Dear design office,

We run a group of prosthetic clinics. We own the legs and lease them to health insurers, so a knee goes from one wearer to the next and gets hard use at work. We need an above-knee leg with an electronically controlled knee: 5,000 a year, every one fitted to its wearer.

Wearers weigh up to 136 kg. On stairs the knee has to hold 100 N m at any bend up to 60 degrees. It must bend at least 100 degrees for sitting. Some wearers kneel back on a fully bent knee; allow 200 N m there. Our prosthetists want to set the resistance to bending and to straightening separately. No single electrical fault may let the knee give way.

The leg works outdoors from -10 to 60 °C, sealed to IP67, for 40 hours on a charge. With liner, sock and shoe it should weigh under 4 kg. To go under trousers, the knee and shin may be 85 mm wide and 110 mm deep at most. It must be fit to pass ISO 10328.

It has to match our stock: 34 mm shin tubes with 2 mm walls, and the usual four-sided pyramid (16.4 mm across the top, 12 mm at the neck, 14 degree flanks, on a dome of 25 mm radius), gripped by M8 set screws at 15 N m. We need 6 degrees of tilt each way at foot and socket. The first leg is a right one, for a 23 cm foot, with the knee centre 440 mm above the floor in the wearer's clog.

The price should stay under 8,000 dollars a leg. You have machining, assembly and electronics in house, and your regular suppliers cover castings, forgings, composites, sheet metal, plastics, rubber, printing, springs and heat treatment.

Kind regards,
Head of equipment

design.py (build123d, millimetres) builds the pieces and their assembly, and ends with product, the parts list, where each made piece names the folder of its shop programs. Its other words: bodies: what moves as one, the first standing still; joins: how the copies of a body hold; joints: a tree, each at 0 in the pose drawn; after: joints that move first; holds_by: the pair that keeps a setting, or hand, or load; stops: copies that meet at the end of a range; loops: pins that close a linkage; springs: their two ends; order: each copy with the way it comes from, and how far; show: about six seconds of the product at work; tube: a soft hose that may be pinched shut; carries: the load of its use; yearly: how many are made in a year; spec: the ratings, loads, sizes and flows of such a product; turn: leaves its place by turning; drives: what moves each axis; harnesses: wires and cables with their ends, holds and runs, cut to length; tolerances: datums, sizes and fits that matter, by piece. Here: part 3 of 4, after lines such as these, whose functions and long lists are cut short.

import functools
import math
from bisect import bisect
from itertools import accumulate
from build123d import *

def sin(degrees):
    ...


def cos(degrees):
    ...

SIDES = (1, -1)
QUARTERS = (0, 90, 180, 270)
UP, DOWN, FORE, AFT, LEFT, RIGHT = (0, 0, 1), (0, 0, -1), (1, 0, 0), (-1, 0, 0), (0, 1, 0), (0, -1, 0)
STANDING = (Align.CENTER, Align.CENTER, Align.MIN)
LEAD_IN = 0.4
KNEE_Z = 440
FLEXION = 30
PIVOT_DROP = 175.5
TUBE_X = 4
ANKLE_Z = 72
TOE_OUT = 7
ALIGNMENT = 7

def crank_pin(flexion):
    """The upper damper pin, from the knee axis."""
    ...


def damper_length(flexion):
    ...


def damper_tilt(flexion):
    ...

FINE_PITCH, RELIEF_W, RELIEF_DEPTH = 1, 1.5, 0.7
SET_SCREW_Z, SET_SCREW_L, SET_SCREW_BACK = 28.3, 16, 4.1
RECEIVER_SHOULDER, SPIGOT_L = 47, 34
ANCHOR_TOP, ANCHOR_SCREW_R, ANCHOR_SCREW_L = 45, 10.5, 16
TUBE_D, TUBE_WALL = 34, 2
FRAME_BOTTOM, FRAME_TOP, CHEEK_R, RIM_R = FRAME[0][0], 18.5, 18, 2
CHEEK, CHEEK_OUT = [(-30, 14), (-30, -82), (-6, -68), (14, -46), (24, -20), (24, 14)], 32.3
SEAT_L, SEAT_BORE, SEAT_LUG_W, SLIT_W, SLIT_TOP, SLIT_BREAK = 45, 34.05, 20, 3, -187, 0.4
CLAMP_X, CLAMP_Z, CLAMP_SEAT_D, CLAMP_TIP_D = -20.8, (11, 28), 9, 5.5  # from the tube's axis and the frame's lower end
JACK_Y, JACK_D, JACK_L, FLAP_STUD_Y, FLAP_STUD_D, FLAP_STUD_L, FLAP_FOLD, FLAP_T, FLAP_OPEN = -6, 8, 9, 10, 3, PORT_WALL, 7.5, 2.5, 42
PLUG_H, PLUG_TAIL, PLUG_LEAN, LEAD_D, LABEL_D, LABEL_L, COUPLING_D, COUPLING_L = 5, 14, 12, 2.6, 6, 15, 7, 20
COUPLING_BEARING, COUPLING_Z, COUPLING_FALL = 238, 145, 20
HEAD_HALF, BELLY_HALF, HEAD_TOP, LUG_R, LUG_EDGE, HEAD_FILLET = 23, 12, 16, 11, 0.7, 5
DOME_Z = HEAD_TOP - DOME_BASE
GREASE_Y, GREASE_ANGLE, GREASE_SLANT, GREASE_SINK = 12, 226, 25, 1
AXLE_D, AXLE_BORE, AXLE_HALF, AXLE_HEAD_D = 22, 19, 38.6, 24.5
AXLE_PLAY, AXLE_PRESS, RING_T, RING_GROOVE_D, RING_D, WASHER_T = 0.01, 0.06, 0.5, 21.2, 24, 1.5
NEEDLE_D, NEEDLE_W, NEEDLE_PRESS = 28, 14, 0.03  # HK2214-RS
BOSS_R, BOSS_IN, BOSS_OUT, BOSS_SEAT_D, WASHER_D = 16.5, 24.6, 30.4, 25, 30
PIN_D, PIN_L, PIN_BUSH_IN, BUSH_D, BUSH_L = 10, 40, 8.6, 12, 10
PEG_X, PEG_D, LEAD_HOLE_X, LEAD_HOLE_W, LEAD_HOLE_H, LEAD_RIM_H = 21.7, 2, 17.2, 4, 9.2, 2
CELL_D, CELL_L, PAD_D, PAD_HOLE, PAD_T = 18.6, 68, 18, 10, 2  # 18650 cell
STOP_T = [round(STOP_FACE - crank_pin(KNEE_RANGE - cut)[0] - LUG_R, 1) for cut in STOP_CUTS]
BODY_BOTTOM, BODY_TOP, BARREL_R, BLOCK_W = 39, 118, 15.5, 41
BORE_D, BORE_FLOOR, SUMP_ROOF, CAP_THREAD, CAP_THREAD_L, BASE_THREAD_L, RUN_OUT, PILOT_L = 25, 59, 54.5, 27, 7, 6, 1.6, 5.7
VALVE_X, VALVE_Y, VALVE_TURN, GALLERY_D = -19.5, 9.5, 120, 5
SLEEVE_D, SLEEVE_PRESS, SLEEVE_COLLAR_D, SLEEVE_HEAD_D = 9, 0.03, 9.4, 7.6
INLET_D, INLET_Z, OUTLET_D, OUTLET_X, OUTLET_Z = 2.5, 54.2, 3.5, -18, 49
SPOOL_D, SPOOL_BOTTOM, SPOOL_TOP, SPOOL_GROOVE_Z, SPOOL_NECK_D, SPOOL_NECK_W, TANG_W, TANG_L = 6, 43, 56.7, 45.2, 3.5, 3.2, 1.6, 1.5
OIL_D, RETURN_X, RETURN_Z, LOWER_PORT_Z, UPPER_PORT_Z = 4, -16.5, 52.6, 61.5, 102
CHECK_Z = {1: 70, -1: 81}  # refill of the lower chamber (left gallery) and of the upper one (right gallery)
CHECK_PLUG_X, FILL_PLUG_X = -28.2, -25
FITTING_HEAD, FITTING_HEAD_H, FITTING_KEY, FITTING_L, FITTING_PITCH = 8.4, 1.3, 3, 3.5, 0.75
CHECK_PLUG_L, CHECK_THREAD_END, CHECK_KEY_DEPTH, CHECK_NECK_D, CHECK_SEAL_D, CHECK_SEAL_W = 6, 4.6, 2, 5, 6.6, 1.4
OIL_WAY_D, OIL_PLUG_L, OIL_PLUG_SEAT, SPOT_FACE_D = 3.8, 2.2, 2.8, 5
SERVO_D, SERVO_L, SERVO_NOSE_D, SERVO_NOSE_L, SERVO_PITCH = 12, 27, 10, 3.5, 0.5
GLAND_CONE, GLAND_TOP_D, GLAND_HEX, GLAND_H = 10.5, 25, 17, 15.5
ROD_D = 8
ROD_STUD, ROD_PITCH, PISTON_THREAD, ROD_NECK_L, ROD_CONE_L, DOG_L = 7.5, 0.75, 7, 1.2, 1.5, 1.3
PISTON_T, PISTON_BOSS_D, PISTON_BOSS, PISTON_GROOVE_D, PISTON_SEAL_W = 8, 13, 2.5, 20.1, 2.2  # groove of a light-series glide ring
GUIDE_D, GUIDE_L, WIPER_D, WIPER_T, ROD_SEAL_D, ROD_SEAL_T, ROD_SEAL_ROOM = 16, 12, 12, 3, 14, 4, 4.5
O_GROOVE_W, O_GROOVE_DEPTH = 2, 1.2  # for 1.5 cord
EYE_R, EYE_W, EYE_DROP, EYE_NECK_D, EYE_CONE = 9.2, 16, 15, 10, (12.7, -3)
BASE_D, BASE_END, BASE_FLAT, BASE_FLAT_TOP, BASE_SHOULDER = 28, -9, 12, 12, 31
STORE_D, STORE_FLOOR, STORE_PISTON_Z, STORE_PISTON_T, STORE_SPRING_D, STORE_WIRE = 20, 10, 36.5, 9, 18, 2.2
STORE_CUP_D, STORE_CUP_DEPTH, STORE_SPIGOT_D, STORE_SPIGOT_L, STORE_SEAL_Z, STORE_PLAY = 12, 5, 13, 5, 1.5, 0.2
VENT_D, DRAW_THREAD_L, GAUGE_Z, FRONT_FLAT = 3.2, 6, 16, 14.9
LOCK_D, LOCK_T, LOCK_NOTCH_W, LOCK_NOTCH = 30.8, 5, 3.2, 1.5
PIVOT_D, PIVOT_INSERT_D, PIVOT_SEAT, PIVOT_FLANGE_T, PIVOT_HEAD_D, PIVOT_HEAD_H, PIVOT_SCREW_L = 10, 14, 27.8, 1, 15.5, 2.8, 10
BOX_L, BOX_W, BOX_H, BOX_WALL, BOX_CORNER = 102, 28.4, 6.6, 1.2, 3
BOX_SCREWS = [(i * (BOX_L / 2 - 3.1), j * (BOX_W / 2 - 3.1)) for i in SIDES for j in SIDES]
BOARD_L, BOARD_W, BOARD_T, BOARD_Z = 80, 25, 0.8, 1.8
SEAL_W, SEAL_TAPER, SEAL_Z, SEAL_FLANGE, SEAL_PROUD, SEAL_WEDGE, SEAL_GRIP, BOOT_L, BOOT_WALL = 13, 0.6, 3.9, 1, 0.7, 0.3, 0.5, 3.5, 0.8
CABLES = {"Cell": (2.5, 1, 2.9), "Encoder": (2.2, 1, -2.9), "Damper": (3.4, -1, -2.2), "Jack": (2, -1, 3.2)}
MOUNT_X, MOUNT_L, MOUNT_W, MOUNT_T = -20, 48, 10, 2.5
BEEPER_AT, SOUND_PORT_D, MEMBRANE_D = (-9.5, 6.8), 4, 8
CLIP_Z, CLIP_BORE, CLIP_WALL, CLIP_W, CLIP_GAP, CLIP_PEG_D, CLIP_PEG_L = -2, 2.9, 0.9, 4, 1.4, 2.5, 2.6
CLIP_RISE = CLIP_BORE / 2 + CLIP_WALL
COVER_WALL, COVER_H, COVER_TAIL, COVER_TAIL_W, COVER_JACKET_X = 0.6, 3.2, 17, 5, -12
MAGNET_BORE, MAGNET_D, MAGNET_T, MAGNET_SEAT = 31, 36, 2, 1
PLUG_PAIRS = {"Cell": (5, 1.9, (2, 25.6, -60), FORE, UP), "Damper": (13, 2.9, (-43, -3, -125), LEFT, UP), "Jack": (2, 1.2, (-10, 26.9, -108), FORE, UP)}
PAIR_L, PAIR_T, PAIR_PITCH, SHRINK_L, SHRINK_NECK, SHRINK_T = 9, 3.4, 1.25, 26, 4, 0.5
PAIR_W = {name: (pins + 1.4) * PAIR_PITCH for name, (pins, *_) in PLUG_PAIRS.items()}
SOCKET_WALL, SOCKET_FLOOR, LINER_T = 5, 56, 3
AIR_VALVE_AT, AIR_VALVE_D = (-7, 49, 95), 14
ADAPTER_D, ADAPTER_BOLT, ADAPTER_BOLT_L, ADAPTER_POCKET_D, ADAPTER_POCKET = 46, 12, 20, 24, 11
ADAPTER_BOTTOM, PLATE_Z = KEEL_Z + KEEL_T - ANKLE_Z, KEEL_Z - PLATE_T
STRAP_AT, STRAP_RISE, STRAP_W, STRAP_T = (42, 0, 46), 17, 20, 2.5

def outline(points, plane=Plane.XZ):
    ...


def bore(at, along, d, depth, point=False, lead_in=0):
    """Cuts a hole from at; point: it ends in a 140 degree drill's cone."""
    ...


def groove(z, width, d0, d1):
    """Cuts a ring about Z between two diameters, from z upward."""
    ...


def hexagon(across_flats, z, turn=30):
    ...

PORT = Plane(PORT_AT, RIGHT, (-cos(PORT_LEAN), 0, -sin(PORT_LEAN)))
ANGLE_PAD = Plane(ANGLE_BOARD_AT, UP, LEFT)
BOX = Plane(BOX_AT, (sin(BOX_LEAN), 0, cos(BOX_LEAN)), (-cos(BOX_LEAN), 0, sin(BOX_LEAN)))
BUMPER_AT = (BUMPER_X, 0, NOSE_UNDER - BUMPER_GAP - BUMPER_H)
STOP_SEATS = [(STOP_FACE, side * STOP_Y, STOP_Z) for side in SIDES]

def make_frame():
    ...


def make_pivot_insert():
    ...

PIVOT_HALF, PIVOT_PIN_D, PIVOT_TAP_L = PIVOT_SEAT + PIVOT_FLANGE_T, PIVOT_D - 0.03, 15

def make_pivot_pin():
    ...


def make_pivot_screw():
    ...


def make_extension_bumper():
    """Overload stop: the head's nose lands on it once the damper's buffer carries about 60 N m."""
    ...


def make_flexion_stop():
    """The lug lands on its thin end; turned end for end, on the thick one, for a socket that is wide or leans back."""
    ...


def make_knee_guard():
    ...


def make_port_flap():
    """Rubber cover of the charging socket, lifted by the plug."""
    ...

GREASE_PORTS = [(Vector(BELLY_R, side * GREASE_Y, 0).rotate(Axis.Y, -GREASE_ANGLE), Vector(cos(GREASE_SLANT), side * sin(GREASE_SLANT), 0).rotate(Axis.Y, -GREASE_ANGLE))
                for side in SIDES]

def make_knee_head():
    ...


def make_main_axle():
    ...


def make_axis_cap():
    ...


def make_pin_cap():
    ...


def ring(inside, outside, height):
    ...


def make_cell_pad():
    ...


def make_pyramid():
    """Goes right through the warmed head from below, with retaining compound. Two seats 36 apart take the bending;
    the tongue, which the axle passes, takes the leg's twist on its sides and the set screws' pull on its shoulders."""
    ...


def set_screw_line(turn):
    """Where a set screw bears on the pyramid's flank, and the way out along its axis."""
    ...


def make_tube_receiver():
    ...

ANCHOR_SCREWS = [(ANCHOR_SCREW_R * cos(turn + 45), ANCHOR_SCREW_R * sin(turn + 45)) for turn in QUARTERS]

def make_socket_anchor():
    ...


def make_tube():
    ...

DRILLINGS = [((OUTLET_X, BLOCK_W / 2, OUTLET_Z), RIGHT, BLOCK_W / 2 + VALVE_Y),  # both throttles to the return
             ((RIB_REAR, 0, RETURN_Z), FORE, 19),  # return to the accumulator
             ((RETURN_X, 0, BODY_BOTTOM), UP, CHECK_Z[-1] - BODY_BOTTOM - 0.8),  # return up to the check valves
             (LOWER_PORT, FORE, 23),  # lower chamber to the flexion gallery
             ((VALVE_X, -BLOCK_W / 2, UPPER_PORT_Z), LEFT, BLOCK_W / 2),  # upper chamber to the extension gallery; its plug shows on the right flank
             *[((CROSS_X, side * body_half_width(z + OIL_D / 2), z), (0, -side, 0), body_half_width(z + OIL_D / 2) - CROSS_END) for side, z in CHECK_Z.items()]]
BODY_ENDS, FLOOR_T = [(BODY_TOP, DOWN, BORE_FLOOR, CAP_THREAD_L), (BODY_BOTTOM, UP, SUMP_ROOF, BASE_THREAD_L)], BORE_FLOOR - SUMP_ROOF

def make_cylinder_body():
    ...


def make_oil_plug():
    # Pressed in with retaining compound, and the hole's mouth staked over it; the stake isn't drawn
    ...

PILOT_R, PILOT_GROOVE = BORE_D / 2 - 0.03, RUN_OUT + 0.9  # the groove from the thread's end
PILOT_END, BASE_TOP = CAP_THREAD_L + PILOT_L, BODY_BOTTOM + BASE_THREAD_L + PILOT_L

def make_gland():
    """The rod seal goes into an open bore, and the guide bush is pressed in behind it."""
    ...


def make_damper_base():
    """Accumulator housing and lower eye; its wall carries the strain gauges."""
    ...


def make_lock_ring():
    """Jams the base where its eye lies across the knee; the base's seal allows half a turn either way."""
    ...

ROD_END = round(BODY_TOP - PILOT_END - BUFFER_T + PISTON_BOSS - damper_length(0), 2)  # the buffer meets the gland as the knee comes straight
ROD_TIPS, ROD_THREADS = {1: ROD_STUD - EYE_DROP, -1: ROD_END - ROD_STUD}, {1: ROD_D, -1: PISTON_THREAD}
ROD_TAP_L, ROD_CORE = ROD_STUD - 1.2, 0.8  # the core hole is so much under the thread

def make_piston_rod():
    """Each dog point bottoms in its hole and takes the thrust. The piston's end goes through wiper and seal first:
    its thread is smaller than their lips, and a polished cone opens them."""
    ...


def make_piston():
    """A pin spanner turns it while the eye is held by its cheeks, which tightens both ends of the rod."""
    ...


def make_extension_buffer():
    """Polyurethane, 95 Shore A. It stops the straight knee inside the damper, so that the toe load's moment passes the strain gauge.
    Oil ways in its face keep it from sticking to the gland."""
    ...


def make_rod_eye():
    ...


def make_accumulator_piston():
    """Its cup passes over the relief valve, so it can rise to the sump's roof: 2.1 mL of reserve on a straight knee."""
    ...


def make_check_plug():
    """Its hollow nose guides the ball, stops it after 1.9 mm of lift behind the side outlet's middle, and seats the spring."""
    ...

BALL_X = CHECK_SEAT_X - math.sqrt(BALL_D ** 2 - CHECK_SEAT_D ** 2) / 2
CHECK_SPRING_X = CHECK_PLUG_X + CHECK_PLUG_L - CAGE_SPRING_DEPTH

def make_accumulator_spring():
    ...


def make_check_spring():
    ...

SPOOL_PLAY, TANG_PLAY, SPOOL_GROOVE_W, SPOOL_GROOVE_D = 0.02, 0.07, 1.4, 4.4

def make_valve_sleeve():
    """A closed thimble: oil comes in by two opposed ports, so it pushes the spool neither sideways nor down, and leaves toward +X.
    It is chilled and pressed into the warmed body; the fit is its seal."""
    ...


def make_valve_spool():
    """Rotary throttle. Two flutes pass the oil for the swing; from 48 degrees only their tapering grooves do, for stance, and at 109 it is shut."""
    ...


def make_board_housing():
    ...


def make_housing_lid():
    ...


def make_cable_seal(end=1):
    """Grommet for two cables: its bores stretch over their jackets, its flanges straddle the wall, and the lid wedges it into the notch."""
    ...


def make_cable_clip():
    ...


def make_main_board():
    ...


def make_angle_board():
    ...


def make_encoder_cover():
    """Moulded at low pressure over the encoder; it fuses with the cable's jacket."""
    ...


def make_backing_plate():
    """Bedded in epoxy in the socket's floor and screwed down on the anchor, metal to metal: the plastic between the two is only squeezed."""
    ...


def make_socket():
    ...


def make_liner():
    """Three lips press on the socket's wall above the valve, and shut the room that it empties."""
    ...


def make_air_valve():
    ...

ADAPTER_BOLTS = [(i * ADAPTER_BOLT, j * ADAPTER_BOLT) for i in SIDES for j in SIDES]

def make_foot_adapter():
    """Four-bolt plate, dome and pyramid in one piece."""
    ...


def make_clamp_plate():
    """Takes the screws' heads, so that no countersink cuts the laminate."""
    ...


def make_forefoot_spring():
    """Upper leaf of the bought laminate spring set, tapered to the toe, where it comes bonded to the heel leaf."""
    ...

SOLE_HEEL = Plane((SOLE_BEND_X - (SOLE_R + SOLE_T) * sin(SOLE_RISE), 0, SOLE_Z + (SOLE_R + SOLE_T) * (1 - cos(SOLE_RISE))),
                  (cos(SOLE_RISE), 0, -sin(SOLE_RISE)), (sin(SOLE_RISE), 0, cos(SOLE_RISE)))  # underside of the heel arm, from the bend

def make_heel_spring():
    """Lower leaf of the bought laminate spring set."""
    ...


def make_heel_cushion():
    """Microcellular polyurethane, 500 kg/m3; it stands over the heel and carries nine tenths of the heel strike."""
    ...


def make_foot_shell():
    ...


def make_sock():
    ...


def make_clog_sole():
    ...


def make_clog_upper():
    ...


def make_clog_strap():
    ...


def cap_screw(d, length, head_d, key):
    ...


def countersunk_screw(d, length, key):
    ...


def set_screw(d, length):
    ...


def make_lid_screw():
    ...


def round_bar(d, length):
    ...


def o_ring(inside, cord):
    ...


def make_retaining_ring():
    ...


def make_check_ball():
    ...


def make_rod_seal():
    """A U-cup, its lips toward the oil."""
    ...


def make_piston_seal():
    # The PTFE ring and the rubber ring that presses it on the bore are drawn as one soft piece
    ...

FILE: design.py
def make_screw_plug():
    # The seal that is bonded under its head isn't drawn
    head = FITTING_HEAD / 2
    with BuildPart() as plug:
        revolve(outline([(0, -FITTING_L), (3, -FITTING_L), (3, 0), (head, 0), (head, FITTING_HEAD_H - LEAD_IN), (head - LEAD_IN, FITTING_HEAD_H), (0, FITTING_HEAD_H)]), Axis.Z)
        extrude(hexagon(FITTING_KEY, FITTING_HEAD_H), -2.5, mode=Mode.SUBTRACT)
    return plug.part


def make_relief_valve():
    """Opens from the lower chamber to the accumulator."""
    with BuildPart() as valve:
        Cylinder(3, FLOOR_T, align=STANDING)
        extrude(hexagon(8, 0), -4.5)
        bore((0, 0, FLOOR_T), DOWN, 2, 2)
        bore((0, 0, -4.5), UP, 3, 2)
    return valve.part

def make_servo_case():
    with BuildPart() as case:
        revolve(outline([(0, -SERVO_L), (SERVO_D / 2, -SERVO_L), (SERVO_D / 2, 0), (SERVO_NOSE_D / 2, 0), (SERVO_NOSE_D / 2, SERVO_NOSE_L), (0, SERVO_NOSE_L)]), Axis.Z)
        for z in (-10, 4 - SERVO_L):  # seams between gearhead, motor and sensor
            groove(z, 0.4, SERVO_D - 0.6, SERVO_D + 1)
        with Locations((0, 0, -SERVO_L)), GridLocations(SERVO_D, 0, 2, 1):  # flats for an 11 mm spanner
            Box(1, SERVO_D, 7, mode=Mode.SUBTRACT)
        bore((0, 0, SERVO_NOSE_L), DOWN, 3.04, 8)
    return case.part


def make_servo_shaft():
    root = SPOOL_BOTTOM - BODY_BOTTOM - 0.1
    with BuildPart() as shaft:
        with Locations((0, 0, SERVO_NOSE_L - 8)):
            Cylinder(1.5, root + TANG_L - 0.1 - SERVO_NOSE_L + 8, align=STANDING)
        with Locations(*[(side * ((TANG_W - TANG_PLAY) / 2 + 1), 0, root) for side in SIDES]):
            Box(2, 4, TANG_L, align=STANDING, mode=Mode.SUBTRACT)
    return shaft.part


def make_housing_mount():
    with BuildPart() as mount:
        Box(MOUNT_L, MOUNT_W, MOUNT_T, align=STANDING)
    return mount.part


def make_vent_membrane():
    with BuildPart() as membrane:
        Cylinder(MEMBRANE_D / 2, 0.25, align=STANDING)
    return membrane.part


def make_strain_gauge():
    with BuildPart() as gauge:
        Cylinder(BASE_D / 2 + 0.4, 9)
        Cylinder(BASE_D / 2, 9, mode=Mode.SUBTRACT)
        with Locations((-BASE_D / 2, 0, 0)):
            Box(6, 8, 9, mode=Mode.INTERSECT)
    return gauge.part


def plug_sleeve(pair):
    """Heat-shrink sleeve, as shrunk on a plug pair: on the cable's jacket at one end, on the leads in their hot-melt comb at the other."""
    with BuildPart() as sleeve:
        for grow, mode in ((SHRINK_T, Mode.ADD), (0, Mode.SUBTRACT)):
            for side, d in zip(SIDES, (CABLES[pair][0], PLUG_PAIRS[pair][1])):
                with BuildSketch(Plane.XY.offset(side * PAIR_L / 2), mode=Mode.PRIVATE) as middle:
                    RectangleRounded(PAIR_W[pair] + 2 * grow, PAIR_T + 2 * grow, 0.3 + grow)
                with BuildSketch(Plane.XY.offset(side * (SHRINK_L / 2 - SHRINK_NECK)), mode=Mode.PRIVATE) as neck:
                    Circle(d / 2 + grow)
                extrude(middle.sketch, -side * PAIR_L / 2, mode=mode)
                loft([middle.sketch, neck.sketch], mode=mode)
                extrude(neck.sketch, side * SHRINK_NECK, mode=mode)
    return sleeve.part


def make_charging_socket():
    with BuildPart() as jack:
        revolve(outline([(0, -JACK_L), (JACK_D / 2, -JACK_L), (JACK_D / 2, 0), (5, 0), (5, 0.8), (0, 0.8)]), Axis.Z)
        bore((0, 0, 0.8), DOWN, 3.5, 8)
    return jack.part


TAIL = Plane((0, 0, PLUG_H / 2), FORE, (0, -cos(PLUG_LEAN), sin(PLUG_LEAN)))


def make_charging_plug():
    with BuildPart() as plug:
        Cylinder(4.5, PLUG_H, align=STANDING)
        fillet(plug.edges().sort_by(Axis.Z)[-1], 1.5)
        with Locations((0, 0, -7.5)):
            Cylinder(1.75, 7.5, align=STANDING)
        with Locations(TAIL):
            Cone(2.4, 1.9, PLUG_TAIL, align=STANDING)
    return plug.part


def make_lead_coupling():
    with BuildPart() as coupling:
        revolve(outline([(0, 0), (2, 0), (COUPLING_D / 2, 6), (COUPLING_D / 2, COUPLING_L), (0, COUPLING_L)]), Axis.Z)
        bore((0, 0, COUPLING_L), DOWN, 3.5, 9, lead_in=LEAD_IN)
        bore((0, 0, 0), UP, LEAD_D, COUPLING_L / 2)
    return coupling.part


# ---- Places
def facing(at, way, x=None):
    """A place whose Z points along way."""
    return Plane(at, x_dir=x, z_dir=way).location


def across(side, y, x=0, z=0, inward=False):
    """A place on one side of the knee, its Z pointing outward or inward."""
    return facing((x, side * y, z), (0, -side if inward else side, 0), FORE)


def spot(place, *at):
    return [round(v, 3) for v in (place * Pos(*at)).position]


def heading(place, way):
    return [round(v, 6) for v in (place * Pos(*way)).position - place.position]


def round_tube(angle, radius, z):
    return [round(TUBE_X + radius * cos(angle), 2), round(radius * sin(angle), 2), round(z, 2)]


SHIN = Pos(0, 0, KNEE_Z)
HEAD = SHIN * Rot(0, -FLEXION, 0)
KNEE_DOME = HEAD * Pos(0, 0, DOME_Z)
LUGS = HEAD * Pos(crank_pin(0)[0], 0, crank_pin(0)[1])
PIVOT = SHIN * Pos(0, 0, -PIVOT_DROP)
DAMPER = PIVOT * Rot(0, damper_tilt(FLEXION), 0)
GLAND = DAMPER * Pos(0, 0, BODY_TOP)
ROD = DAMPER * Pos(0, 0, damper_length(FLEXION))
OUTLET_TURN = math.degrees(math.acos((OUTLET_X - VALVE_X) / (SLEEVE_D / 2)))
VALVES = [DAMPER * Pos(VALVE_X, side * VALVE_Y, 0) * Rot(0, 0, -side * OUTLET_TURN) for side in SIDES]  # flexion, extension; both open
CHECK_PLUGS = [DAMPER * facing((CHECK_PLUG_X, 0, z), AFT) for z in CHECK_Z.values()]
PISTON = ROD * Pos(0, 0, ROD_END - PISTON_BOSS - PISTON_T)
SEAT = SHIN * Pos(TUBE_X, 0, FRAME_BOTTOM)
HOUSING = SHIN * BOX.location
CHARGER = SHIN * PORT.location * Pos(0, JACK_Y, 0)
PLUG = CHARGER * Pos(0, 0, 0.8)
LABEL = PLUG * TAIL.location * Pos(0, 0, PLUG_TAIL + 3)
CLIP = DAMPER * facing((-BASE_D / 2, 0, CLIP_Z), AFT, DOWN)
COUPLING = Pos(TUBE_X, 0, COUPLING_Z) * Rot(0, 0, COUPLING_BEARING) * Pos((TUBE_D + COUPLING_D) / 2, 0, 0) * Rot(-90 - COUPLING_FALL, 0, 0) * Pos(0, 0, -COUPLING_L / 3)
SENSOR = SHIN * ANGLE_PAD.location
PAIRS = {name: SHIN * facing(at, way, row) for name, (_, _, at, way, row) in PLUG_PAIRS.items()}
STOPS = [SHIN * facing(seat, AFT, UP) for seat in STOP_SEATS]
FLOOR = Pos(TUBE_X, 0, 0) * Rot(0, 0, -TOE_OUT)
ANKLE = FLOOR * Pos(0, 0, ANKLE_Z)
SET_SCREWS = [dome * facing(tip + way * SET_SCREW_L, way) for dome in (ANKLE, KNEE_DOME) for tip, way in map(set_screw_line, QUARTERS)]
END_SEALS = [DAMPER * Pos(0, 0, z + way[2] * (threaded + PILOT_GROOVE + O_GROOVE_W / 2)) for z, way, _, threaded in BODY_ENDS]

if __name__ == "__main__":
    alignment_screw = set_screw(8, SET_SCREW_L)
    assembly = Compound(children=[
        FLOOR * make_clog_sole(),  # Clog sole-1
        FLOOR * make_clog_upper(),  # Clog upper-1
        FLOOR * Pos(*STRAP_AT) * Rot(0, STRAP_RISE, 0) * make_clog_strap(),  # Clog strap-1
        FLOOR * make_sock(),  # Sock-1
        FLOOR * make_foot_shell(),  # Foot shell-1
        FLOOR * make_heel_spring(),  # Heel spring-1
        FLOOR * make_forefoot_spring(),  # Forefoot spring-1
        FLOOR * make_heel_cushion(),  # Heel cushion-1
        FLOOR * Pos(0, 0, PLATE_Z) * make_clamp_plate(),  # Clamp plate-1
        *[FLOOR * facing((x, y, PLATE_Z), DOWN) * countersunk_screw(6, ADAPTER_BOLT_L, 4) for x, y in ADAPTER_BOLTS],  # Adapter screw
        ANKLE * make_foot_adapter(),  # Foot adapter-1
        *[place * alignment_screw for place in SET_SCREWS],  # Alignment screw
        ANKLE * make_tube_receiver(),  # Tube receiver-1
        ANKLE * Pos(0, 0, RECEIVER_SHOULDER) * make_tube(),  # Tube-1

        SHIN * make_frame(),  # Frame-1
        *[SEAT * across(1, SEAT_LUG_W / 2, CLAMP_X, z) * cap_screw(5, 20, 8.5, 4) for z in CLAMP_Z],  # Clamp screw
        *[PIVOT * across(side, PIVOT_HALF, inward=True) * make_pivot_insert() for side in SIDES],  # Pivot insert
        PIVOT * across(1, 0) * make_pivot_pin(),  # Pivot pin-1
        *[PIVOT * across(side, PIVOT_HALF) * make_pivot_screw() for side in SIDES],  # Pivot screw
        SHIN * Pos(*BUMPER_AT) * make_extension_bumper(),  # Extension bumper-1
        *[place * make_flexion_stop() for place in STOPS],  # Flexion stop
        *[place * Pos(0, 0, STOP_T[0]) * countersunk_screw(3, 10, 2) for place in STOPS],  # Stop screw
        SHIN * Pos(0, 0, FRAME_TOP - 0.2) * make_knee_guard(),  # Knee guard-1
        SHIN * across(1, 0) * make_main_axle(),  # Main axle-1
        SHIN * across(1, BOSS_OUT) * make_retaining_ring(),  # Retaining ring-1
        SHIN * across(1, -CELL_L / 2) * round_bar(CELL_D, CELL_L),  # Battery-1
        *[SHIN * across(side, CELL_L / 2) * make_cell_pad() for side in SIDES],  # Cell pad
        *[SHIN * across(side, CHEEK_OUT) * make_axis_cap() for side in SIDES],  # Axis cap
        HOUSING * Pos(MOUNT_X, 0, -MOUNT_T) * make_housing_mount(),  # Housing mount-1
        HOUSING * make_board_housing(),  # Board housing-1
        HOUSING * Pos(0, 0, BOARD_Z) * make_main_board(),  # Main board-1
        HOUSING * Pos(BOX_L / 2, 0, 0) * make_cable_seal(),  # Cable seal-1
        HOUSING * Rot(0, 0, 180) * Pos(BOX_L / 2, 0, 0) * make_cable_seal(-1),  # Harness seal-1
        HOUSING * Pos(0, 0, BOX_H) * make_housing_lid(),  # Housing lid-1
        *[HOUSING * Pos(x, y, BOX_H + BOX_WALL) * make_lid_screw() for x, y in BOX_SCREWS],  # Lid screw
        HOUSING * Pos(*BEEPER_AT, BOX_H + BOX_WALL) * make_vent_membrane(),  # Vent membrane-1
        CLIP * make_cable_clip(),  # Cable clip-1
        SENSOR * Pos(0, 0, COVER_WALL) * make_angle_board(),  # Angle encoder board-1
        SENSOR * make_encoder_cover(),  # Encoder cover-1
        PAIRS["Cell"] * plug_sleeve("Cell"),  # Cell plug sleeve-1
        PAIRS["Damper"] * plug_sleeve("Damper"),  # Damper plug sleeve-1
        PAIRS["Jack"] * plug_sleeve("Jack"),  # Jack plug sleeve-1
        CHARGER * make_charging_socket(),  # Charging socket-1
        PLUG * make_charging_plug(),  # Charging plug-1
        LABEL * ring(LEAD_D, LABEL_D, LABEL_L),  # Lead label-1
        COUPLING * make_lead_coupling(),  # Lead coupling-1
        SHIN * PORT.location * make_port_flap(),  # Port flap-1

        HEAD * make_knee_head(),  # Knee head-1
        KNEE_DOME * make_pyramid(),  # Pyramid-1
        *[HEAD * across(side, HEAD_HALF - NEEDLE_W - 0.2) * ring(AXLE_D + 0.02, NEEDLE_D, NEEDLE_W) for side in SIDES],  # Knee bearing
        *[HEAD * across(side, HEAD_HALF) * ring(AXLE_D + 0.2, WASHER_D, WASHER_T) for side in SIDES],  # Thrust washer
        HEAD * across(-1, HEAD_HALF - MAGNET_SEAT) * ring(MAGNET_BORE, MAGNET_D, MAGNET_T),  # Encoder magnet-1
        *[HEAD * facing(mouth - way * GREASE_SINK, way) * set_screw(4, 4) for mouth, way in GREASE_PORTS],  # Grease screw
        *[LUGS * across(side, PIN_BUSH_IN) * ring(PIN_D + 0.04, BUSH_D, BUSH_L) for side in SIDES],  # Pin bearing
        *[LUGS * across(side, HEAD_HALF) * make_pin_cap() for side in SIDES],  # Pin cap

        DAMPER * make_cylinder_body(),  # Cylinder body-1
        DAMPER * make_damper_base(),  # Damper base-1
        DAMPER * Pos(0, 0, BODY_BOTTOM - LOCK_T) * make_lock_ring(),  # Lock ring-1
        DAMPER * Pos(0, 0, SUMP_ROOF) * make_relief_valve(),  # Relief valve-1
        *[DAMPER * across(side, BASE_FLAT - BUSH_L) * ring(PIVOT_D + 0.02, BUSH_D, BUSH_L) for side in SIDES],  # Pivot bush
        DAMPER * Pos(0, 0, GAUGE_Z) * make_strain_gauge(),  # Strain gauge-1
        DAMPER * Pos(0, 0, STORE_FLOOR) * make_accumulator_spring(),  # Accumulator spring-1
        DAMPER * Pos(0, 0, STORE_PISTON_Z) * make_accumulator_piston(),  # Accumulator piston-1
        DAMPER * Pos(0, 0, STORE_PISTON_Z + STORE_SEAL_Z + O_GROOVE_W / 2) * o_ring(17.5, 1.5),  # Accumulator seal-1
        *[place * o_ring(22.5, 1.5) for place in END_SEALS],  # End seal
        GLAND * make_gland(),  # Gland-1
        GLAND * Pos(0, 0, -PILOT_END) * ring(ROD_D + 0.02, GUIDE_D, GUIDE_L),  # Guide bush-1
        GLAND * Pos(0, 0, GUIDE_L + ROD_SEAL_ROOM - PILOT_END) * make_rod_seal(),  # Rod seal-1
        GLAND * Pos(0, 0, GLAND_H - WIPER_T) * ring(ROD_D - 0.5, WIPER_D + 0.1, WIPER_T),  # Wiper-1
        *[DAMPER * facing(mouth, way) * Pos(0, 0, OIL_PLUG_SEAT - OIL_PLUG_L) * make_oil_plug() for mouth, way, _ in DRILLINGS],  # Oil plug
        DAMPER * facing((FILL_PLUG_X, 0, UPPER_PORT_Z), AFT) * make_screw_plug(),  # Screw plug-1
        *[place * make_check_plug() for place in CHECK_PLUGS],  # Check plug
        *[place * Pos(0, 0, -CHECK_SEAL_W / 2) * o_ring(CHECK_NECK_D, 1) for place in CHECK_PLUGS],  # Check plug seal
        *[DAMPER * Pos(BALL_X, 0, z) * make_check_ball() for z in CHECK_Z.values()],  # Check ball
        *[DAMPER * facing((CHECK_SPRING_X, 0, z), FORE) * make_check_spring() for z in CHECK_Z.values()],  # Check spring
        *[place * make_valve_sleeve() for place in VALVES],  # Valve sleeve
        *[place * make_valve_spool() for place in VALVES],  # Valve spool
        *[place * Pos(0, 0, SPOOL_GROOVE_Z + SPOOL_GROOVE_W / 2) * o_ring(4.2, 1) for place in VALVES],  # Spool seal
        *[place * Pos(0, 0, SPOOL_BOTTOM - 0.5) * ring(3.2, SPOOL_D, 0.5) for place in VALVES],  # Spool washer
        *[place * Pos(0, 0, BODY_BOTTOM) * make_servo_case() for place in VALVES],  # Valve servo
        *[place * Pos(0, 0, BODY_BOTTOM) * make_servo_shaft() for place in VALVES],  # Servo shaft
        ROD * make_piston_rod(),  # Piston rod-1
        PISTON * make_piston(),  # Piston-1
        PISTON * Pos(0, 0, PISTON_T / 2) * make_piston_seal(),  # Piston seal-1
        PISTON * Pos(0, 0, PISTON_T) * make_extension_buffer(),  # Extension buffer-1
        ROD * make_rod_eye(),  # Rod eye-1
        ROD * across(1, -PIN_L / 2) * round_bar(PIN_D, PIN_L),  # Cross pin-1
        ROD * facing((-PIN_D / 2 - 4, 0, 0), AFT) * set_screw(4, 4),  # Eye screw-1

        KNEE_DOME * make_socket_anchor(),  # Socket anchor-1
        HEAD * make_socket(),  # Socket-1
        HEAD * make_backing_plate(),  # Backing plate-1
        *[HEAD * Pos(x, y, SOCKET_FLOOR) * countersunk_screw(6, ANCHOR_SCREW_L, 4) for x, y in ANCHOR_SCREWS],  # Anchor screw
        HEAD * facing(AIR_VALVE_AT, LEFT) * make_air_valve(),  # Air valve-1
        HEAD * make_liner(),  # Liner-1
    ])


def made(material, finish, **more):
    return dict(material=material, finish=finish, **more)


def bought(name, material, finish, grams, **more):
    return dict(bought=name, material=material, finish=finish, grams=grams, **more)


def thread(male, d, pitch, at, way, length):
    return {"male": male, "d": d, "pitch": pitch, "from": list(at), "to": list(Vector(*at) + Vector(*way) * length)}


def copies(name, count):
    return [f"{name}-{k + 1}" for k in range(count)]


def put(names, way, travel, place=SHIN):
    return {"put": [names] if isinstance(names, str) else names, "from": heading(place, way), "travel": travel}


def put_pair(name, travel, inward=False):
    return [put(f"{name}-{k + 1}", (0, -side if inward else side, 0), travel) for k, side in enumerate(SIDES)]


def shrink_on(pair):
    return {"put": [f"{pair} plug sleeve-1"], "in_place": "threaded"}


def put_set_screws(first):
    return [put(f"Alignment screw-{k + 1}", UP, 30, SET_SCREWS[k]) for k in range(first, first + 4)]


def alignment_joints(name, on, moves, carrier, dome, first, pyramid):
    """A pyramid adapter: with its four set screws backed off, it only rests on its dome and tilts there."""
    back = SET_SCREW_BACK / 1.25 * 360
    screws = [{"name": f"set screw {k + 1}", "type": "screw", "on": carrier, "moves": f"set screw {k + 1}", "at": spot(SET_SCREWS[k], 0, 0, 0),
               "axis": heading(SET_SCREWS[k], UP), "pitch": 1.25, "range": [0, back]} for k in range(first, first + 4)]
    return [{"name": name, "type": "ball", "on": on, "moves": moves, "at": spot(dome, 0, 0, 0), "axis": heading(dome, UP), "range": [-ALIGNMENT, ALIGNMENT],
             "after": {screw["name"]: back for screw in screws}, "holds_by": [f"Alignment screw-{first + 1}", pyramid], "lifts_off": True}, *screws]


AL, AL7, SS, HARD = "aluminium 6061-T6", "aluminium 7075-T6", "stainless steel 303", "stainless steel 420"
TI = "titanium grade 5"  # pyramids and receivers: annealed Ti-6Al-4V bar, ASTM B348
CLOG_NAME = "work clog with heel strap, right, size 37"
SPRING_NAME = "prosthetic foot spring set, glass-carbon laminate, size 23, for 136 kg: keel and heel leaf bonded at the toe, drilled for four M6"
SERVO_NAME = "valve servo: 12 mm coreless gearmotor 3.7 V 1 W, planetary 64:1, with absolute Hall encoder and suppression capacitor, sealed IP67, potted leads"
STAINLESS = {"material": "stainless steel 316", "finish": "stainless steel"}
RECEIVER_THREADS = [thread(False, 8, 1.25, tip + way * 5.5, way, 8.5) for tip, way in map(set_screw_line, QUARTERS)]
PIECES = {
    "Clog sole": bought(CLOG_NAME, "foam", "#f0f0f2 plastic", 110),
    "Clog upper": bought(CLOG_NAME, "foam", "#eeeef6 plastic", 70),
    "Clog strap": bought(CLOG_NAME, "leather", "#f0f0f2 plastic", 15),
    "Sock": bought("ankle sock", "fabric", "#e2dfe8 plastic", 18),
    "Foot shell": made("TPU", "#c8873c plastic"),
    "Heel spring": bought(SPRING_NAME, "carbon fibre laminate", "black plastic", 62),
    "Forefoot spring": bought(SPRING_NAME, "carbon fibre laminate", "black plastic", 100),
    "Heel cushion": made("foam", "#d9822b plastic"),
    "Clamp plate": made(AL7, "black anodised"),
    "Adapter screw": {"bought": "ISO10642 M6x20", **STAINLESS},
    "Foot adapter": made(TI, "stainless steel"),
    "Pyramid": made(TI, "stainless steel"),
    "Alignment screw": {"bought": "ISO4026 M8x16", "material": "alloy steel 42CrMo4", "finish": "zinc steel"},  # hardened, class 45H, zinc flake coated; 15 N m
    "Tube receiver": made(TI, "stainless steel", threads=RECEIVER_THREADS),
    "Tube": made(AL7, "aluminium"),
    "Frame": made("aluminium A356", "#4c4646 paint"),
    "Clamp screw": {"bought": "ISO4762 M5x20", "material": "alloy steel 42CrMo4", "finish": "zinc steel"},  # class 10.9, zinc flake coated; 7 N m
    "Pivot insert": made(AL7, "aluminium"),
    "Pivot pin": made(HARD, "stainless steel", threads=[thread(False, 6, 1, (0, 0, side * PIVOT_HALF), (0, 0, -side), PIVOT_SCREW_L + 2) for side in SIDES]),
    "Pivot screw": made(HARD, "stainless steel", threads=[thread(True, 6, 1, (0, 0, -PIVOT_SCREW_L), UP, PIVOT_SCREW_L - 1.5)]),
    "Extension bumper": made("TPU", "black rubber"),
    "Flexion stop": made("acetal (POM)", "black plastic"),
    "Stop screw": {"bought": "ISO10642 M3x10", **STAINLESS, "finish": "blackened steel"},
    "Knee guard": made("rubber EPDM", "#2c2c30 plastic"),
    "Main axle": made(HARD, "stainless steel"),
    "Retaining ring": bought("spiral retaining ring (circlip) for a 22 shaft, stainless", "stainless spring steel 301", "stainless steel", 0.4, flexible=True),
    "Battery": bought("lithium-ion cell 18650, 3.7 V 3 Ah, sealed, with protection circuit, NTC thermistor and leads", "stainless steel 304", "#2a5caa plastic", 48),
    "Cell pad": made("foam", "black rubber"),
    "Axis cap": made("acetal (POM)", "#1f1b1c plastic"),
    "Housing mount": bought("mushroom-head reclosable tape on self-adhesive acrylic foam, a pair, 10 x 48, 2.5 engaged", "foam", "black plastic", 0.6),
    "Board housing": made("PC-ABS V0", "black plastic"),
    "Main board": made("FR4", "green plastic"),
    "Cable seal": made("rubber EPDM", "black rubber"),
    "Harness seal": made("rubber EPDM", "black rubber"),
    "Housing lid": made("PC-ABS V0", "black plastic"),
    "Vent membrane": bought("self-adhesive acoustic vent membrane, ePTFE, 8 mm, IP67", "fabric", "white plastic", 0.02),
    "Cable clip": made("PA6", "black plastic"),
    "Lid screw": {"bought": "TAPPING 2.2x6.5", **STAINLESS},
    "Angle encoder board": made("FR4", "green plastic"),
    "Encoder cover": made("TPU", "black plastic"),
    **{f"{name} plug sleeve": bought(f"adhesive-lined heat-shrink sleeve with a hot-melt water-blocking comb, for a {pins}-pin plug pair", "LDPE", "black plastic", 0.3, flexible=True)
       for name, (pins, *_) in PLUG_PAIRS.items()},
    "Charging socket": bought("sealed DC jack 3.5 x 1.3, 12 V 1 A, IP67, with potted leads", "PA6", "black plastic", 2),
    "Charging plug": bought("right-angle DC plug 3.5 x 1.3, 12 V 1 A", "PVC", "black plastic", 2),
    "Lead label": bought("wrap-round cable tag", "PET", "white plastic", 0.1),
    "Lead coupling": bought("in-line DC jack 3.5 x 1.3, 12 V 1 A, moulded on the lead", "PVC", "black plastic", 2),
    "Port flap": made("rubber NBR", "#262424 plastic"),
    "Knee head": made(AL7, "aluminium"),
    "Knee bearing": bought("drawn-cup needle bearing HK2214-RS, 22 x 28 x 14, lip seal outward, greased, rust-proofed cup", "bearing steel 100Cr6", "steel", 16),
    "Thrust washer": bought("polymer thrust washer 22 x 30 x 1.5", "acetal (POM)", "black plastic", 0.9),
    "Encoder magnet": bought("sintered NdFeB ring magnet N42, 36 x 31 x 2, diametric, epoxy-coated", "sintered steel", "black plastic", 4),
    "Grease screw": {"bought": "ISO4026 M4x4", **STAINLESS},
    "Pin bearing": bought("PTFE-lined plain bearing bush 10 x 12 x 10, bronze-backed", "phosphor bronze", "bronze", 2.5),
    "Pin cap": made("TPU", "#1f1b1c plastic"),
    "Cylinder body": made(AL, "aluminium", threads=[thread(False, CAP_THREAD, FINE_PITCH, (0, 0, z), way, threaded) for z, way, _, threaded in BODY_ENDS]),
    "Damper base": made(AL7, "aluminium", threads=[thread(True, CAP_THREAD, FINE_PITCH, (0, 0, BASE_SHOULDER + RELIEF_W), UP, BODY_BOTTOM + BASE_THREAD_L - BASE_SHOULDER - 2)]),
    "Lock ring": made(AL7, "aluminium", threads=[thread(False, CAP_THREAD, FINE_PITCH, (0, 0, 0), UP, LOCK_T)]),
    "Relief valve": bought("miniature screw-in pressure relief cartridge M6 x 0.75, opens at 160 bar", SS, "stainless steel", 2.5, threads=[thread(True, 6, FITTING_PITCH, (0, 0, 0), UP, FLOOR_T)]),
    "Pivot bush": bought("PTFE-lined plain bearing bush 10 x 12 x 10", "phosphor bronze", "bronze", 2.5),
    "Strain gauge": bought("knee moment sensor: foil strain gauge, full bridge 1 kilohm, potted with a thermistor", "PET", "#c98a2b plastic", 0.2),
    "Accumulator spring": made("stainless steel 304", "stainless steel"),
    "Accumulator piston": made("acetal (POM)", "white plastic"),
    "Accumulator seal": {"bought": "ORING 17.5x1.5", "material": "rubber NBR"},
    "End seal": {"bought": "ORING 22.5x1.5", "material": "rubber NBR"},
    "Gland": made(AL7, "aluminium", threads=[thread(True, CAP_THREAD, FINE_PITCH, (0, 0, -1.5), DOWN, CAP_THREAD_L - 2)]),
    "Guide bush": bought("sintered bronze plain bearing bush 8 x 16 x 12", "sintered bronze", "bronze", 12),
    "Rod seal": bought("hydraulic rod seal, polyurethane U-cup 8 x 14 x 4, 93 Shore A, 400 bar, -30 to 100 C", "TPU", "#2a5caa plastic", 0.4),
    "Wiper": bought("rod wiper seal 8 x 12 x 3, NBR", "rubber NBR", "black rubber", 0.3),
    "Oil plug": made(SS, "stainless steel"),
    "Screw plug": bought("hex socket screw plug M6 x 0.75 with bonded NBR seal", SS, "stainless steel", 1.2, threads=[thread(True, 6, FITTING_PITCH, (0, 0, 0), DOWN, FITTING_L)]),
    "Check plug": made(SS, "stainless steel", threads=[thread(True, 6, FITTING_PITCH, (0, 0, -CHECK_THREAD_END), UP, CHECK_THREAD_END - CHECK_SEAL_W)]),
    "Check plug seal": {"bought": "ORING 5x1", "material": "rubber NBR"},
    "Check ball": {"bought": "BALL 4"},
    "Check spring": made("stainless steel 304", "stainless steel"),
    "Valve sleeve": made(HARD, "stainless steel"),
    "Valve spool": made(HARD, "stainless steel"),
    "Spool seal": {"bought": "ORING 4.2x1", "material": "rubber NBR"},
    "Spool washer": bought("washer DIN 433 3.2 x 6 x 0.5, bronze, PTFE-coated", "phosphor bronze", "bronze", 0.1),
    "Valve servo": bought(SERVO_NAME, SS, "stainless steel", 15, threads=[thread(True, SERVO_NOSE_D, SERVO_PITCH, (0, 0, 0), UP, SERVO_NOSE_L)]),
    "Servo shaft": bought(SERVO_NAME, SS, "steel", 0.5),

    "Piston rod": made(HARD, "chrome", threads=[thread(True, ROD_THREADS[way], ROD_PITCH, (0, 0, tip - way * DOG_L), (0, 0, -way), ROD_STUD - DOG_L) for way, tip in ROD_TIPS.items()]),
    "Piston": made("phosphor bronze", "bronze", threads=[thread(False, PISTON_THREAD, ROD_PITCH, (0, 0, PISTON_T + PISTON_BOSS), DOWN, ROD_TAP_L)]),
    "Piston seal": bought("hydraulic piston seal, PTFE glide ring with NBR energiser, 25 x 20.1 x 2.2, 200 bar, -30 to 100 C", "rubber NBR", "black rubber", 0.7),
    "Extension buffer": made("TPU", "#d9822b plastic"),
    "Rod eye": made(SS, "stainless steel", threads=[thread(False, ROD_D, ROD_PITCH, (0, 0, -EYE_DROP), UP, ROD_TAP_L)]),
    "Cross pin": bought("hardened stainless dowel pin ISO 8734-C1, 10 x 40", HARD, "stainless steel", 24),
    "Eye screw": {"bought": "ISO4026 M4x4", **STAINLESS},
    "Socket anchor": made(TI, "stainless steel", threads=RECEIVER_THREADS),
    "Socket": made("PA12", "#8e3ba8 paint"),
    "Backing plate": made(AL, "aluminium"),
    "Anchor screw": {"bought": "ISO10642 M6x16", **STAINLESS},
    "Air valve": bought("one-way socket air valve, 14 mm", "ABS", "black plastic", 4),
    "Liner": bought("silicone thigh liner, 3 mm, seal-in type with three sealing lips", "silicone", "#b9bcc0 plastic", 280),
}
for name, piece in PIECES.items():
    if "bought" not in piece:
        piece["folder"] = name.lower().replace(" ", "_")

ORDER = [
    {"put": ["Heel spring-1", "Forefoot spring-1"]},
    put("Foot adapter-1", UP, 20), put("Clamp plate-1", AFT, 50, FLOOR), {"put": copies("Adapter screw", 4), "path": [[0, 0, -ADAPTER_BOLT_L - 1], [0, 50, 0]]},
    put("Heel cushion-1", LEFT, 45, FLOOR),
    {"put": ["Foot shell-1"], "in_place": "opened"},  # shell and sock are stretched on
    put("Tube receiver-1", UP, 50),
    *put_set_screws(0),
    {"put": ["Sock-1"], "in_place": "opened"},
    put(["Clog sole-1", "Clog upper-1"], SOLE_HEEL.x_dir, 130, FLOOR),
    {"put": ["Clog strap-1"], "in_place": "tied"},  # it comes riveted to the clog and is swung behind the heel
    put("Tube-1", UP, 40),
    {"group": "damper", "steps": [
        {"put": ["Cylinder body-1"]},
        *[put(f"Oil plug-{k + 1}", -Vector(way), 12, DAMPER) for k, (_, way, _) in enumerate(DRILLINGS)],
        put(copies("Check ball", 2), AFT, 20, DAMPER), put(copies("Check spring", 2), AFT, 20, DAMPER),
        *[step for k in (1, 2) for step in (
            {"group": f"check plug {k}", "steps": [{"put": [f"Check plug-{k}"]}, put(f"Check plug seal-{k}", FORE, 10, DAMPER)]}, put(f"@check plug {k}", AFT, 20, DAMPER))],
        put("Relief valve-1", DOWN, 25, DAMPER), put(copies("Valve sleeve", 2), DOWN, 25, DAMPER),
        {"group": "base", "steps": [
            {"put": ["Damper base-1"]}, *put_pair("Pivot bush", 15), put(["Strain gauge-1", "Cable clip-1"], AFT, 10, DAMPER), put("Accumulator spring-1", UP, 50, DAMPER),
            {"group": "accumulator", "steps": [{"put": ["Accumulator piston-1"]}, put("Accumulator seal-1", UP, 10, DAMPER)]},
            put("@accumulator", UP, 25, DAMPER), put("Lock ring-1", UP, 20, DAMPER), put("End seal-1", UP, 10, DAMPER)]},
        put("@base", DOWN, 50, DAMPER),
        # A servo comes tight at any angle: its spool's shut position is found on the flow bench and stored
        *[step for k in (1, 2) for step in (
            {"group": f"spool {k}", "steps": [{"put": [f"Valve spool-{k}"]}, put(f"Spool seal-{k}", DOWN, 10, DAMPER)]}, put(f"@spool {k}", DOWN, 30, DAMPER),
            put(f"Spool washer-{k}", DOWN, 15, DAMPER), put([f"Valve servo-{k}", f"Servo shaft-{k}"], DOWN, 15, DAMPER))],
        {"group": "rod", "steps": [
            {"put": ["Gland-1"]}, put("Rod seal-1", DOWN, 25, DAMPER), put("Guide bush-1", DOWN, 15, DAMPER), put("Wiper-1", UP, 10, DAMPER), put("End seal-2", DOWN, 10, DAMPER),
            put("Piston rod-1", UP, 70, DAMPER),
            {"group": "piston", "steps": [{"put": ["Piston-1"]}, put("Piston seal-1", DOWN, 12, DAMPER), put("Extension buffer-1", UP, 10, DAMPER)]},
            put("@piston", DOWN, 15, DAMPER), put("Rod eye-1", UP, 15, DAMPER)]},
        put("@rod", UP, 50, DAMPER),
        put("Screw plug-1", AFT, 20, DAMPER)]},  # closes the fill port after vacuum filling
    {"group": "head", "steps": [
        {"put": ["Knee head-1"]}, put("Pyramid-1", DOWN, 65, HEAD), *put_pair("Knee bearing", 15), *put_pair("Pin bearing", 20),
        *[put(f"Grease screw-{k + 1}", way, 12, HEAD) for k, (_, way) in enumerate(GREASE_PORTS)], put("Encoder magnet-1", RIGHT, 10), *put_pair("Thrust washer", 10)]},
    # Each seal is slid on its two cables before their cores are crimped and housed; it drops into its notch, and then they are plugged in
    {"group": "controller", "steps": [
        {"put": ["Board housing-1"]}, put("Main board-1", UP, 15, HOUSING), put(["Cable seal-1", "Harness seal-1"], UP, 15, HOUSING), put("Housing lid-1", UP, 15, HOUSING),
        put(copies("Lid screw", 4), UP, 15, HOUSING), put("Vent membrane-1", UP, 5, HOUSING)]},
    {"group": "encoder", "steps": [{"put": ["Angle encoder board-1"]}, {"put": ["Encoder cover-1"], "in_place": "poured"}]},
    {"group": "knee", "steps": [
        {"put": ["Frame-1"]}, *put_pair("Pivot insert", 25), put(copies("Clamp screw", 2), LEFT, 35), put("Charging socket-1", UP, 15, CHARGER),
        put("Housing mount-1", UP, 8, HOUSING), {"put": ["@controller"], "path": [[-6, 0, 0], [0, 0, 22], [-10, 0, 0], [0, 0, 190]]},
        put("Extension bumper-1", UP, 10), put(copies("Flexion stop", 2), AFT, 10), put(copies("Stop screw", 2), AFT, 15), put("@encoder", LEFT, 15),
        shrink_on("Jack"), put("@damper", UP, 230, DAMPER), put("Pivot pin-1", LEFT, 70), *put_pair("Pivot screw", 18), shrink_on("Damper"),
        dict(put("@head", UP, 70, DAMPER), turn={"at": spot(ROD, 0, 0, 0), "axis": RIGHT, "angle": 60}),  # lowered fork first on the eye, then swung forward
        put("Main axle-1", RIGHT, 80), put("Retaining ring-1", LEFT, 12),
        put("Cross pin-1", LEFT, 55), put("Eye screw-1", AFT, 15, ROD), *put_pair("Pin cap", 15),
        put("Battery-1", LEFT, 80), shrink_on("Cell"), *put_pair("Cell pad", 12), *put_pair("Axis cap", 10), put("Knee guard-1", UP, 10),
        put("Charging plug-1", UP, 15, CHARGER), put("Port flap-1", UP, 15, CHARGER)]},
    put("@knee", UP, 60),
    put(["Lead label-1", "Lead coupling-1"], (-1, -1, 0), 15),
    {"group": "socket", "steps": [
        {"put": ["Socket-1"]}, put("Socket anchor-1", DOWN, 35, HEAD), put("Backing plate-1", UP, 270, HEAD), put(copies("Anchor screw", 4), UP, 270, HEAD), put("Air valve-1", LEFT, 15)]},
    put("@socket", UP, 40, HEAD),
    *put_set_screws(4),
    put("Liner-1", UP, 260, HEAD),
]


def wire_end(on, by, place, at, out, **more):
    return dict(on=on, by=by, at=spot(place, *at), out=heading(place, out), **more)


def stuck(on, by, place, at, along, **more):
    return dict(by=by, on=on, at=spot(place, *at), along=heading(place, along), **more)


def wound(turns):
    """Points along the lead, 20 degrees apart at most."""
    counts = [math.ceil((b[0] - a[0]) / 20) for a, b in zip(turns, turns[1:])]
    return [round_tube(*(u + (v - u) * k / n for u, v in zip(a, b))) for a, b, n in zip(turns, turns[1:], counts) for k in range(n)] + [round_tube(*turns[-1])]


def pair_end(pair, side, mates):
    """One half of a plug pair; side 1 is the controller's."""
    return wire_end("Frame-1", f"PicoBlade {PLUG_PAIRS[pair][0]}", PAIRS[pair], (0, 0, 0), (0, 0, side), row=heading(PAIRS[pair], FORE), mates=mates)


def pair_neck(pair, side):
    sleeve = f"{pair} plug sleeve-1"
    return dict(by=sleeve, after=sleeve, at=spot(PAIRS[pair], 0, 0, side * (SHRINK_L - SHRINK_NECK) / 2), along=heading(PAIRS[pair], UP))


def straight_through(wires, start, end, first=1):
    return [[net, f"{start}.{first + k}", f"{end}.{k + 1}", f"{size} {colour} flex", amps] for k, (net, size, colour, amps) in enumerate(wires)]


def jacket_end(place, at, along):
    return dict(by="strip", body="shin", at=spot(place, *at), along=heading(place, along))


def seal_of(cable):
    return "Cable seal-1" if CABLES[cable][1] > 0 else "Harness seal-1"


def board_plug(ref, cable):
    return {"board": "Main board-1", "ref": ref, "after": seal_of(cable), "fitted_in_place": True}


def jacket_ends(cable):
    """A jacket starts inside the housing, and ends inside a sleeve or the encoder's cover."""
    _, end, y = CABLES[cable]
    far = (PAIRS[cable], (0, 0, SHRINK_L / 2 - SHRINK_NECK), UP) if cable in PAIRS else (SENSOR, (COVER_JACKET_X, 0, COVER_H / 2), FORE)
    return {f"{cable} start": jacket_end(HOUSING, (end * (BOX_L / 2 - JACKET_IN), y, SEAL_Z), FORE), f"{cable} end": jacket_end(*far)}


def jacket_holds(cable):
    _, end, y = CABLES[cable]
    far = pair_neck(cable, 1) if cable in PAIRS else dict(by="Encoder cover-1", at=spot(SENSOR, COVER_JACKET_X - SHRINK_NECK / 2, 0, COVER_H / 2), along=heading(SENSOR, FORE))
    return {f"{cable} seal": dict(by=seal_of(cable), after=seal_of(cable), at=spot(HOUSING, end * BOX_L / 2, y, SEAL_Z), along=heading(HOUSING, FORE)), f"{cable} neck": far}


def jacket_run(cable, plug, *between):
    bared = IN_SLEEVE - SHRINK_NECK / 2 if cable in PAIRS else IN_COVER
    return ["board", IN_HOUSING, f"{cable} start", JACKET_IN, f"{cable} seal", *between, f"{cable} neck", SHRINK_NECK / 2, f"{cable} end", bared, plug]


def jacket(cable, wires):
    return {"kind": f"{len(wires)}x{MM2[wires[0][1]]} PUR cable", "d": CABLES[cable][0], "from": f"{cable} start", "to": f"{cable} end",
            "cores": [[net, str(pin), str(pin), colour, amps] for pin, (net, _, colour, amps) in enumerate(wires, 1)]}


def bared_cores(cable, wires, plug, first=1):
    return [*straight_through(wires, "board", f"{cable} start", first), *straight_through(wires, f"{cable} end", plug)]


def in_shin(*points):
    return [spot(SHIN, *point) for point in points]


# Cores and leads are fine-stranded and insulated with PVC, to which the sleeves' hot-melt bonds
MM2 = {"AWG30": 0.05, "AWG32": 0.03}
CELL_POLES = [("CELL", "AWG30", "red", 0.35), ("GND", "AWG30", "black", 0.35)]
CELL_WIRES = [*CELL_POLES, ("NTC", "AWG30", "white", 0.001), *CELL_POLES[::-1]]
ENCODER_WIRES = [(net, "AWG32", colour, 0.003) for net, colour in (("ENC_VCC", "red"), ("ENC_SDA", "yellow"), ("GND", "black"), ("ENC_SCL", "blue"))]
JACK_WIRES = [("CHARGE", "AWG32", "pink", 0.2), ("GND", "AWG32", "black", 0.2)]
# Net, colour, amps, and the leads on the damper that share the pin
DAMPER_PINS = [("FLEX_A", "orange", 0.27, ["flex.1"]), ("FLEX_B", "brown", 0.27, ["flex.2"]), ("EXT_A", "violet", 0.27, ["ext.1"]), ("EXT_B", "grey", 0.27, ["ext.2"]),
               ("+2V8_SENSE", "red", 0.01, ["flex.3", "ext.3"]), ("GND", "black", 0.01, ["flex.4", "ext.4"]), ("FLEX_POS", "yellow", 0.001, ["flex.5"]), ("EXT_POS", "blue", 0.001, ["ext.5"]),
               ("+2V8_SENSE", "red", 0.004, ["gauge.1"]), ("SG_P", "green", 0.001, ["gauge.2"]), ("SG_N", "white", 0.001, ["gauge.3"]), ("GND", "black", 0.004, ["gauge.4"]),
               ("OIL_TEMP", "blue", 0.001, ["gauge.5"])]
DAMPER_WIRES = [(net, "AWG32", colour, amps) for net, colour, amps, _ in DAMPER_PINS]
IN_SLEEVE, IN_COVER, IN_HOUSING, JACKET_IN = 9, 5.5, 6.5, 3  # wire from a plug to its sleeve's neck; bared cores in the cover and the housing; jacket in the housing

# Rails: VBAT, 3.7 V from the protected cell through doubled contacts and the 2 A fuse F1, 0.65 A with both servos running and 1.5 A as they start; +3V3 from U3, 25 mA.
# VSAFE, from VBAT through D4 or from the reserve C16 through D3, feeds only the flexion bridge U4, +2V8_SAFE (U11, for the safety processor U10)
# and +2V8_SENSE (U9, 15 mA, off while the knee sleeps). Shutting the valve takes 0.1 As, which is 0.2 V of the reserve.
# CHARGE, 12 V 0.2 A from the mains adapter through the 0.5 A fuse F2, U6 (+5V) and U7, which fills even a cut-off cell in about 12 hours.
# Flexion and extension servos: bridges U4 and U8, 0.27 A running and 0.7 A stalled, their position sensors to U1; strain gauge to U5;
# oil thermistor to U1: damper harness; charging socket: socket lead; both plug into the frame harness, J2, under the rim of the rear opening.
# Knee angle encoder to U1, on its own bus and a limited supply: encoder cable, J1. Cell, and its thermistor to U7: battery lead and supply cable, BT1.
# Motion sensor, beeper and vibrator are on the main board.
# There is no stop button or brake: on a fault or a low cell U1 turns the flexion valve to high resistance, and its gearing holds it there; if U1 or its supply fails, U10 does.
# A valve that does not follow its order sounds the beeper.
HARNESSES = [
    {"name": "Supply cable", "after": "Angle encoder board-1",
     "ends": {"board": board_plug("BT1", "Cell"), **jacket_ends("Cell"), "plug": pair_end("Cell", 1, "Battery lead.plug")},
     "holds": jacket_holds("Cell"),
     "runs": [jacket_run("Cell", "plug", 42, *in_shin((29.5, 12, -61)))],
     "cables": [jacket("Cell", CELL_WIRES)], "wires": bared_cores("Cell", CELL_WIRES, "plug")},
    {"name": "Battery lead", "after": "Battery-1",
     "ends": {"cell": wire_end("Battery-1", "lead", SHIN, (0, CELL_L / 2, 0), LEFT, row=UP, pitch=1), "plug": pair_end("Cell", -1, "Supply cable.plug")},
     "holds": {"neck": pair_neck("Cell", -1), "wall": stuck("Frame-1", "tape", SHIN, (5, 26.4, -42), (0.8, 0, 0.6)),
               "cheek": {"at": spot(SHIN, LEAD_HOLE_X - 0.4, CHEEK_OUT + LEAD_RIM_H, 0), "along": (-0.4, 0.9, 0)}},
     "runs": [["plug", IN_SLEEVE, "neck"],
              {"via": ["neck", 39, *in_shin((-16.5, 25.8, -54), (-8, 25.8, -47.5)), "wall", 56, *in_shin((17.9, 25.6, -22), (17.9, 25.8, -5.5), (17.6, 27.4, -0.6)), "cheek"],
               "cover": "sleeve", "dressed": True},
              {"via": ["cheek", 24, *in_shin((15.6, 37, 0), (13.8, 39.1, 0), (11.5, 39.7, 0), (4, 39.7, 0)), "cell"], "dressed": True}],
     "wires": straight_through(CELL_WIRES, "plug", "cell")},
    {"name": "Encoder cable", "after": "Angle encoder board-1",
     "ends": {"board": board_plug("J1", "Encoder"), **jacket_ends("Encoder"), "encoder": {"board": "Angle encoder board-1", "ref": "J1", "out": DOWN}},
     "holds": jacket_holds("Encoder"),
     "runs": [jacket_run("Encoder", "encoder", 60, *in_shin((29, -12, -61), (16, -25, -54)))],
     "cables": [jacket("Encoder", ENCODER_WIRES)], "wires": bared_cores("Encoder", ENCODER_WIRES, "encoder")},
    {"name": "Frame harness", "after": "Angle encoder board-1",
     "ends": {"board": board_plug("J2", "Damper"), **jacket_ends("Damper"), **jacket_ends("Jack"),
              "damper": pair_end("Damper", 1, "Damper harness.plug"), "jack": pair_end("Jack", 1, "Socket lead.plug")},
     "holds": {**jacket_holds("Damper"), **jacket_holds("Jack"),
               "corner": stuck("Frame-1", "tape", SHIN, (15.5, 23.3, -163), (0, 0.1, 1)), "wall": stuck("Frame-1", "tape", SHIN, (-8, 27.4, -119), AFT),
               "front": stuck("Frame-1", "tape", SHIN, (22.5, 21.8, -150), (0, 0.1, 1))},
     "runs": [jacket_run("Damper", "damper", 61, *in_shin((19.5, 9.5, -192.5)), "corner", 58, "wall", 50),
              jacket_run("Jack", "jack", 58, *in_shin((22.5, 11, -187)), "front", 56)],
     "cables": [jacket("Damper", DAMPER_WIRES), jacket("Jack", JACK_WIRES)],
     "wires": [*bared_cores("Jack", JACK_WIRES, "jack"), *bared_cores("Damper", DAMPER_WIRES, "damper", len(JACK_WIRES) + 1)]},
    {"name": "Socket lead", "after": "Angle encoder board-1",
     "ends": {"jack": wire_end("Charging socket-1", "lead", CHARGER, (0, 0, -JACK_L), DOWN, row=LEFT, pitch=1), "plug": pair_end("Jack", -1, "Frame harness.jack")},
     "holds": {"neck": pair_neck("Jack", -1), "wall": stuck("Frame-1", "tape", SHIN, (-24, 26.9, -138), DOWN)},
     "runs": [["plug", IN_SLEEVE, "neck", 39, *in_shin((-29, 23.5, -118)), "wall", 62, *in_shin((-26, 17, -165)), "jack"]],
     "wires": straight_through(JACK_WIRES, "plug", "jack")},
    {"name": "Damper harness", "after": "Screw plug-1",
     "ends": {"plug": dict(pair_end("Damper", -1, "Frame harness.damper"), after="Pivot pin-1"),
              **{name: wire_end(f"Valve servo-{k + 1}", "lead", DAMPER, (VALVE_X, side * VALVE_Y, BODY_BOTTOM - SERVO_L), DOWN, row=LEFT, pitch=1)
                 for k, (name, side) in enumerate(zip(("flex", "ext"), SIDES))},
              "gauge": wire_end("Strain gauge-1", "lead", DAMPER, (-BASE_D / 2 - 0.8, 0, GAUGE_Z - 2), DOWN, row=LEFT, pitch=1)},
     "holds": {"neck": pair_neck("Damper", -1), "base": {"by": "Cable clip-1", "at": spot(CLIP, 0, 0, CLIP_RISE), "along": heading(CLIP, AFT)}},
     "runs": [["plug", IN_SLEEVE, "neck", 102, *in_shin((-31, -23, -145), (-24, -17, -178), (-18, -7, -190)), "base", 17, "gauge"],
              ["base", 18, "flex"], ["base", 18, "ext"]],
     "wires": [[net, f"plug.{pin}", lead, f"AWG32 {colour} flex", amps / len(leads)] for pin, (net, colour, amps, leads) in enumerate(DAMPER_PINS, 1) for lead in leads]},
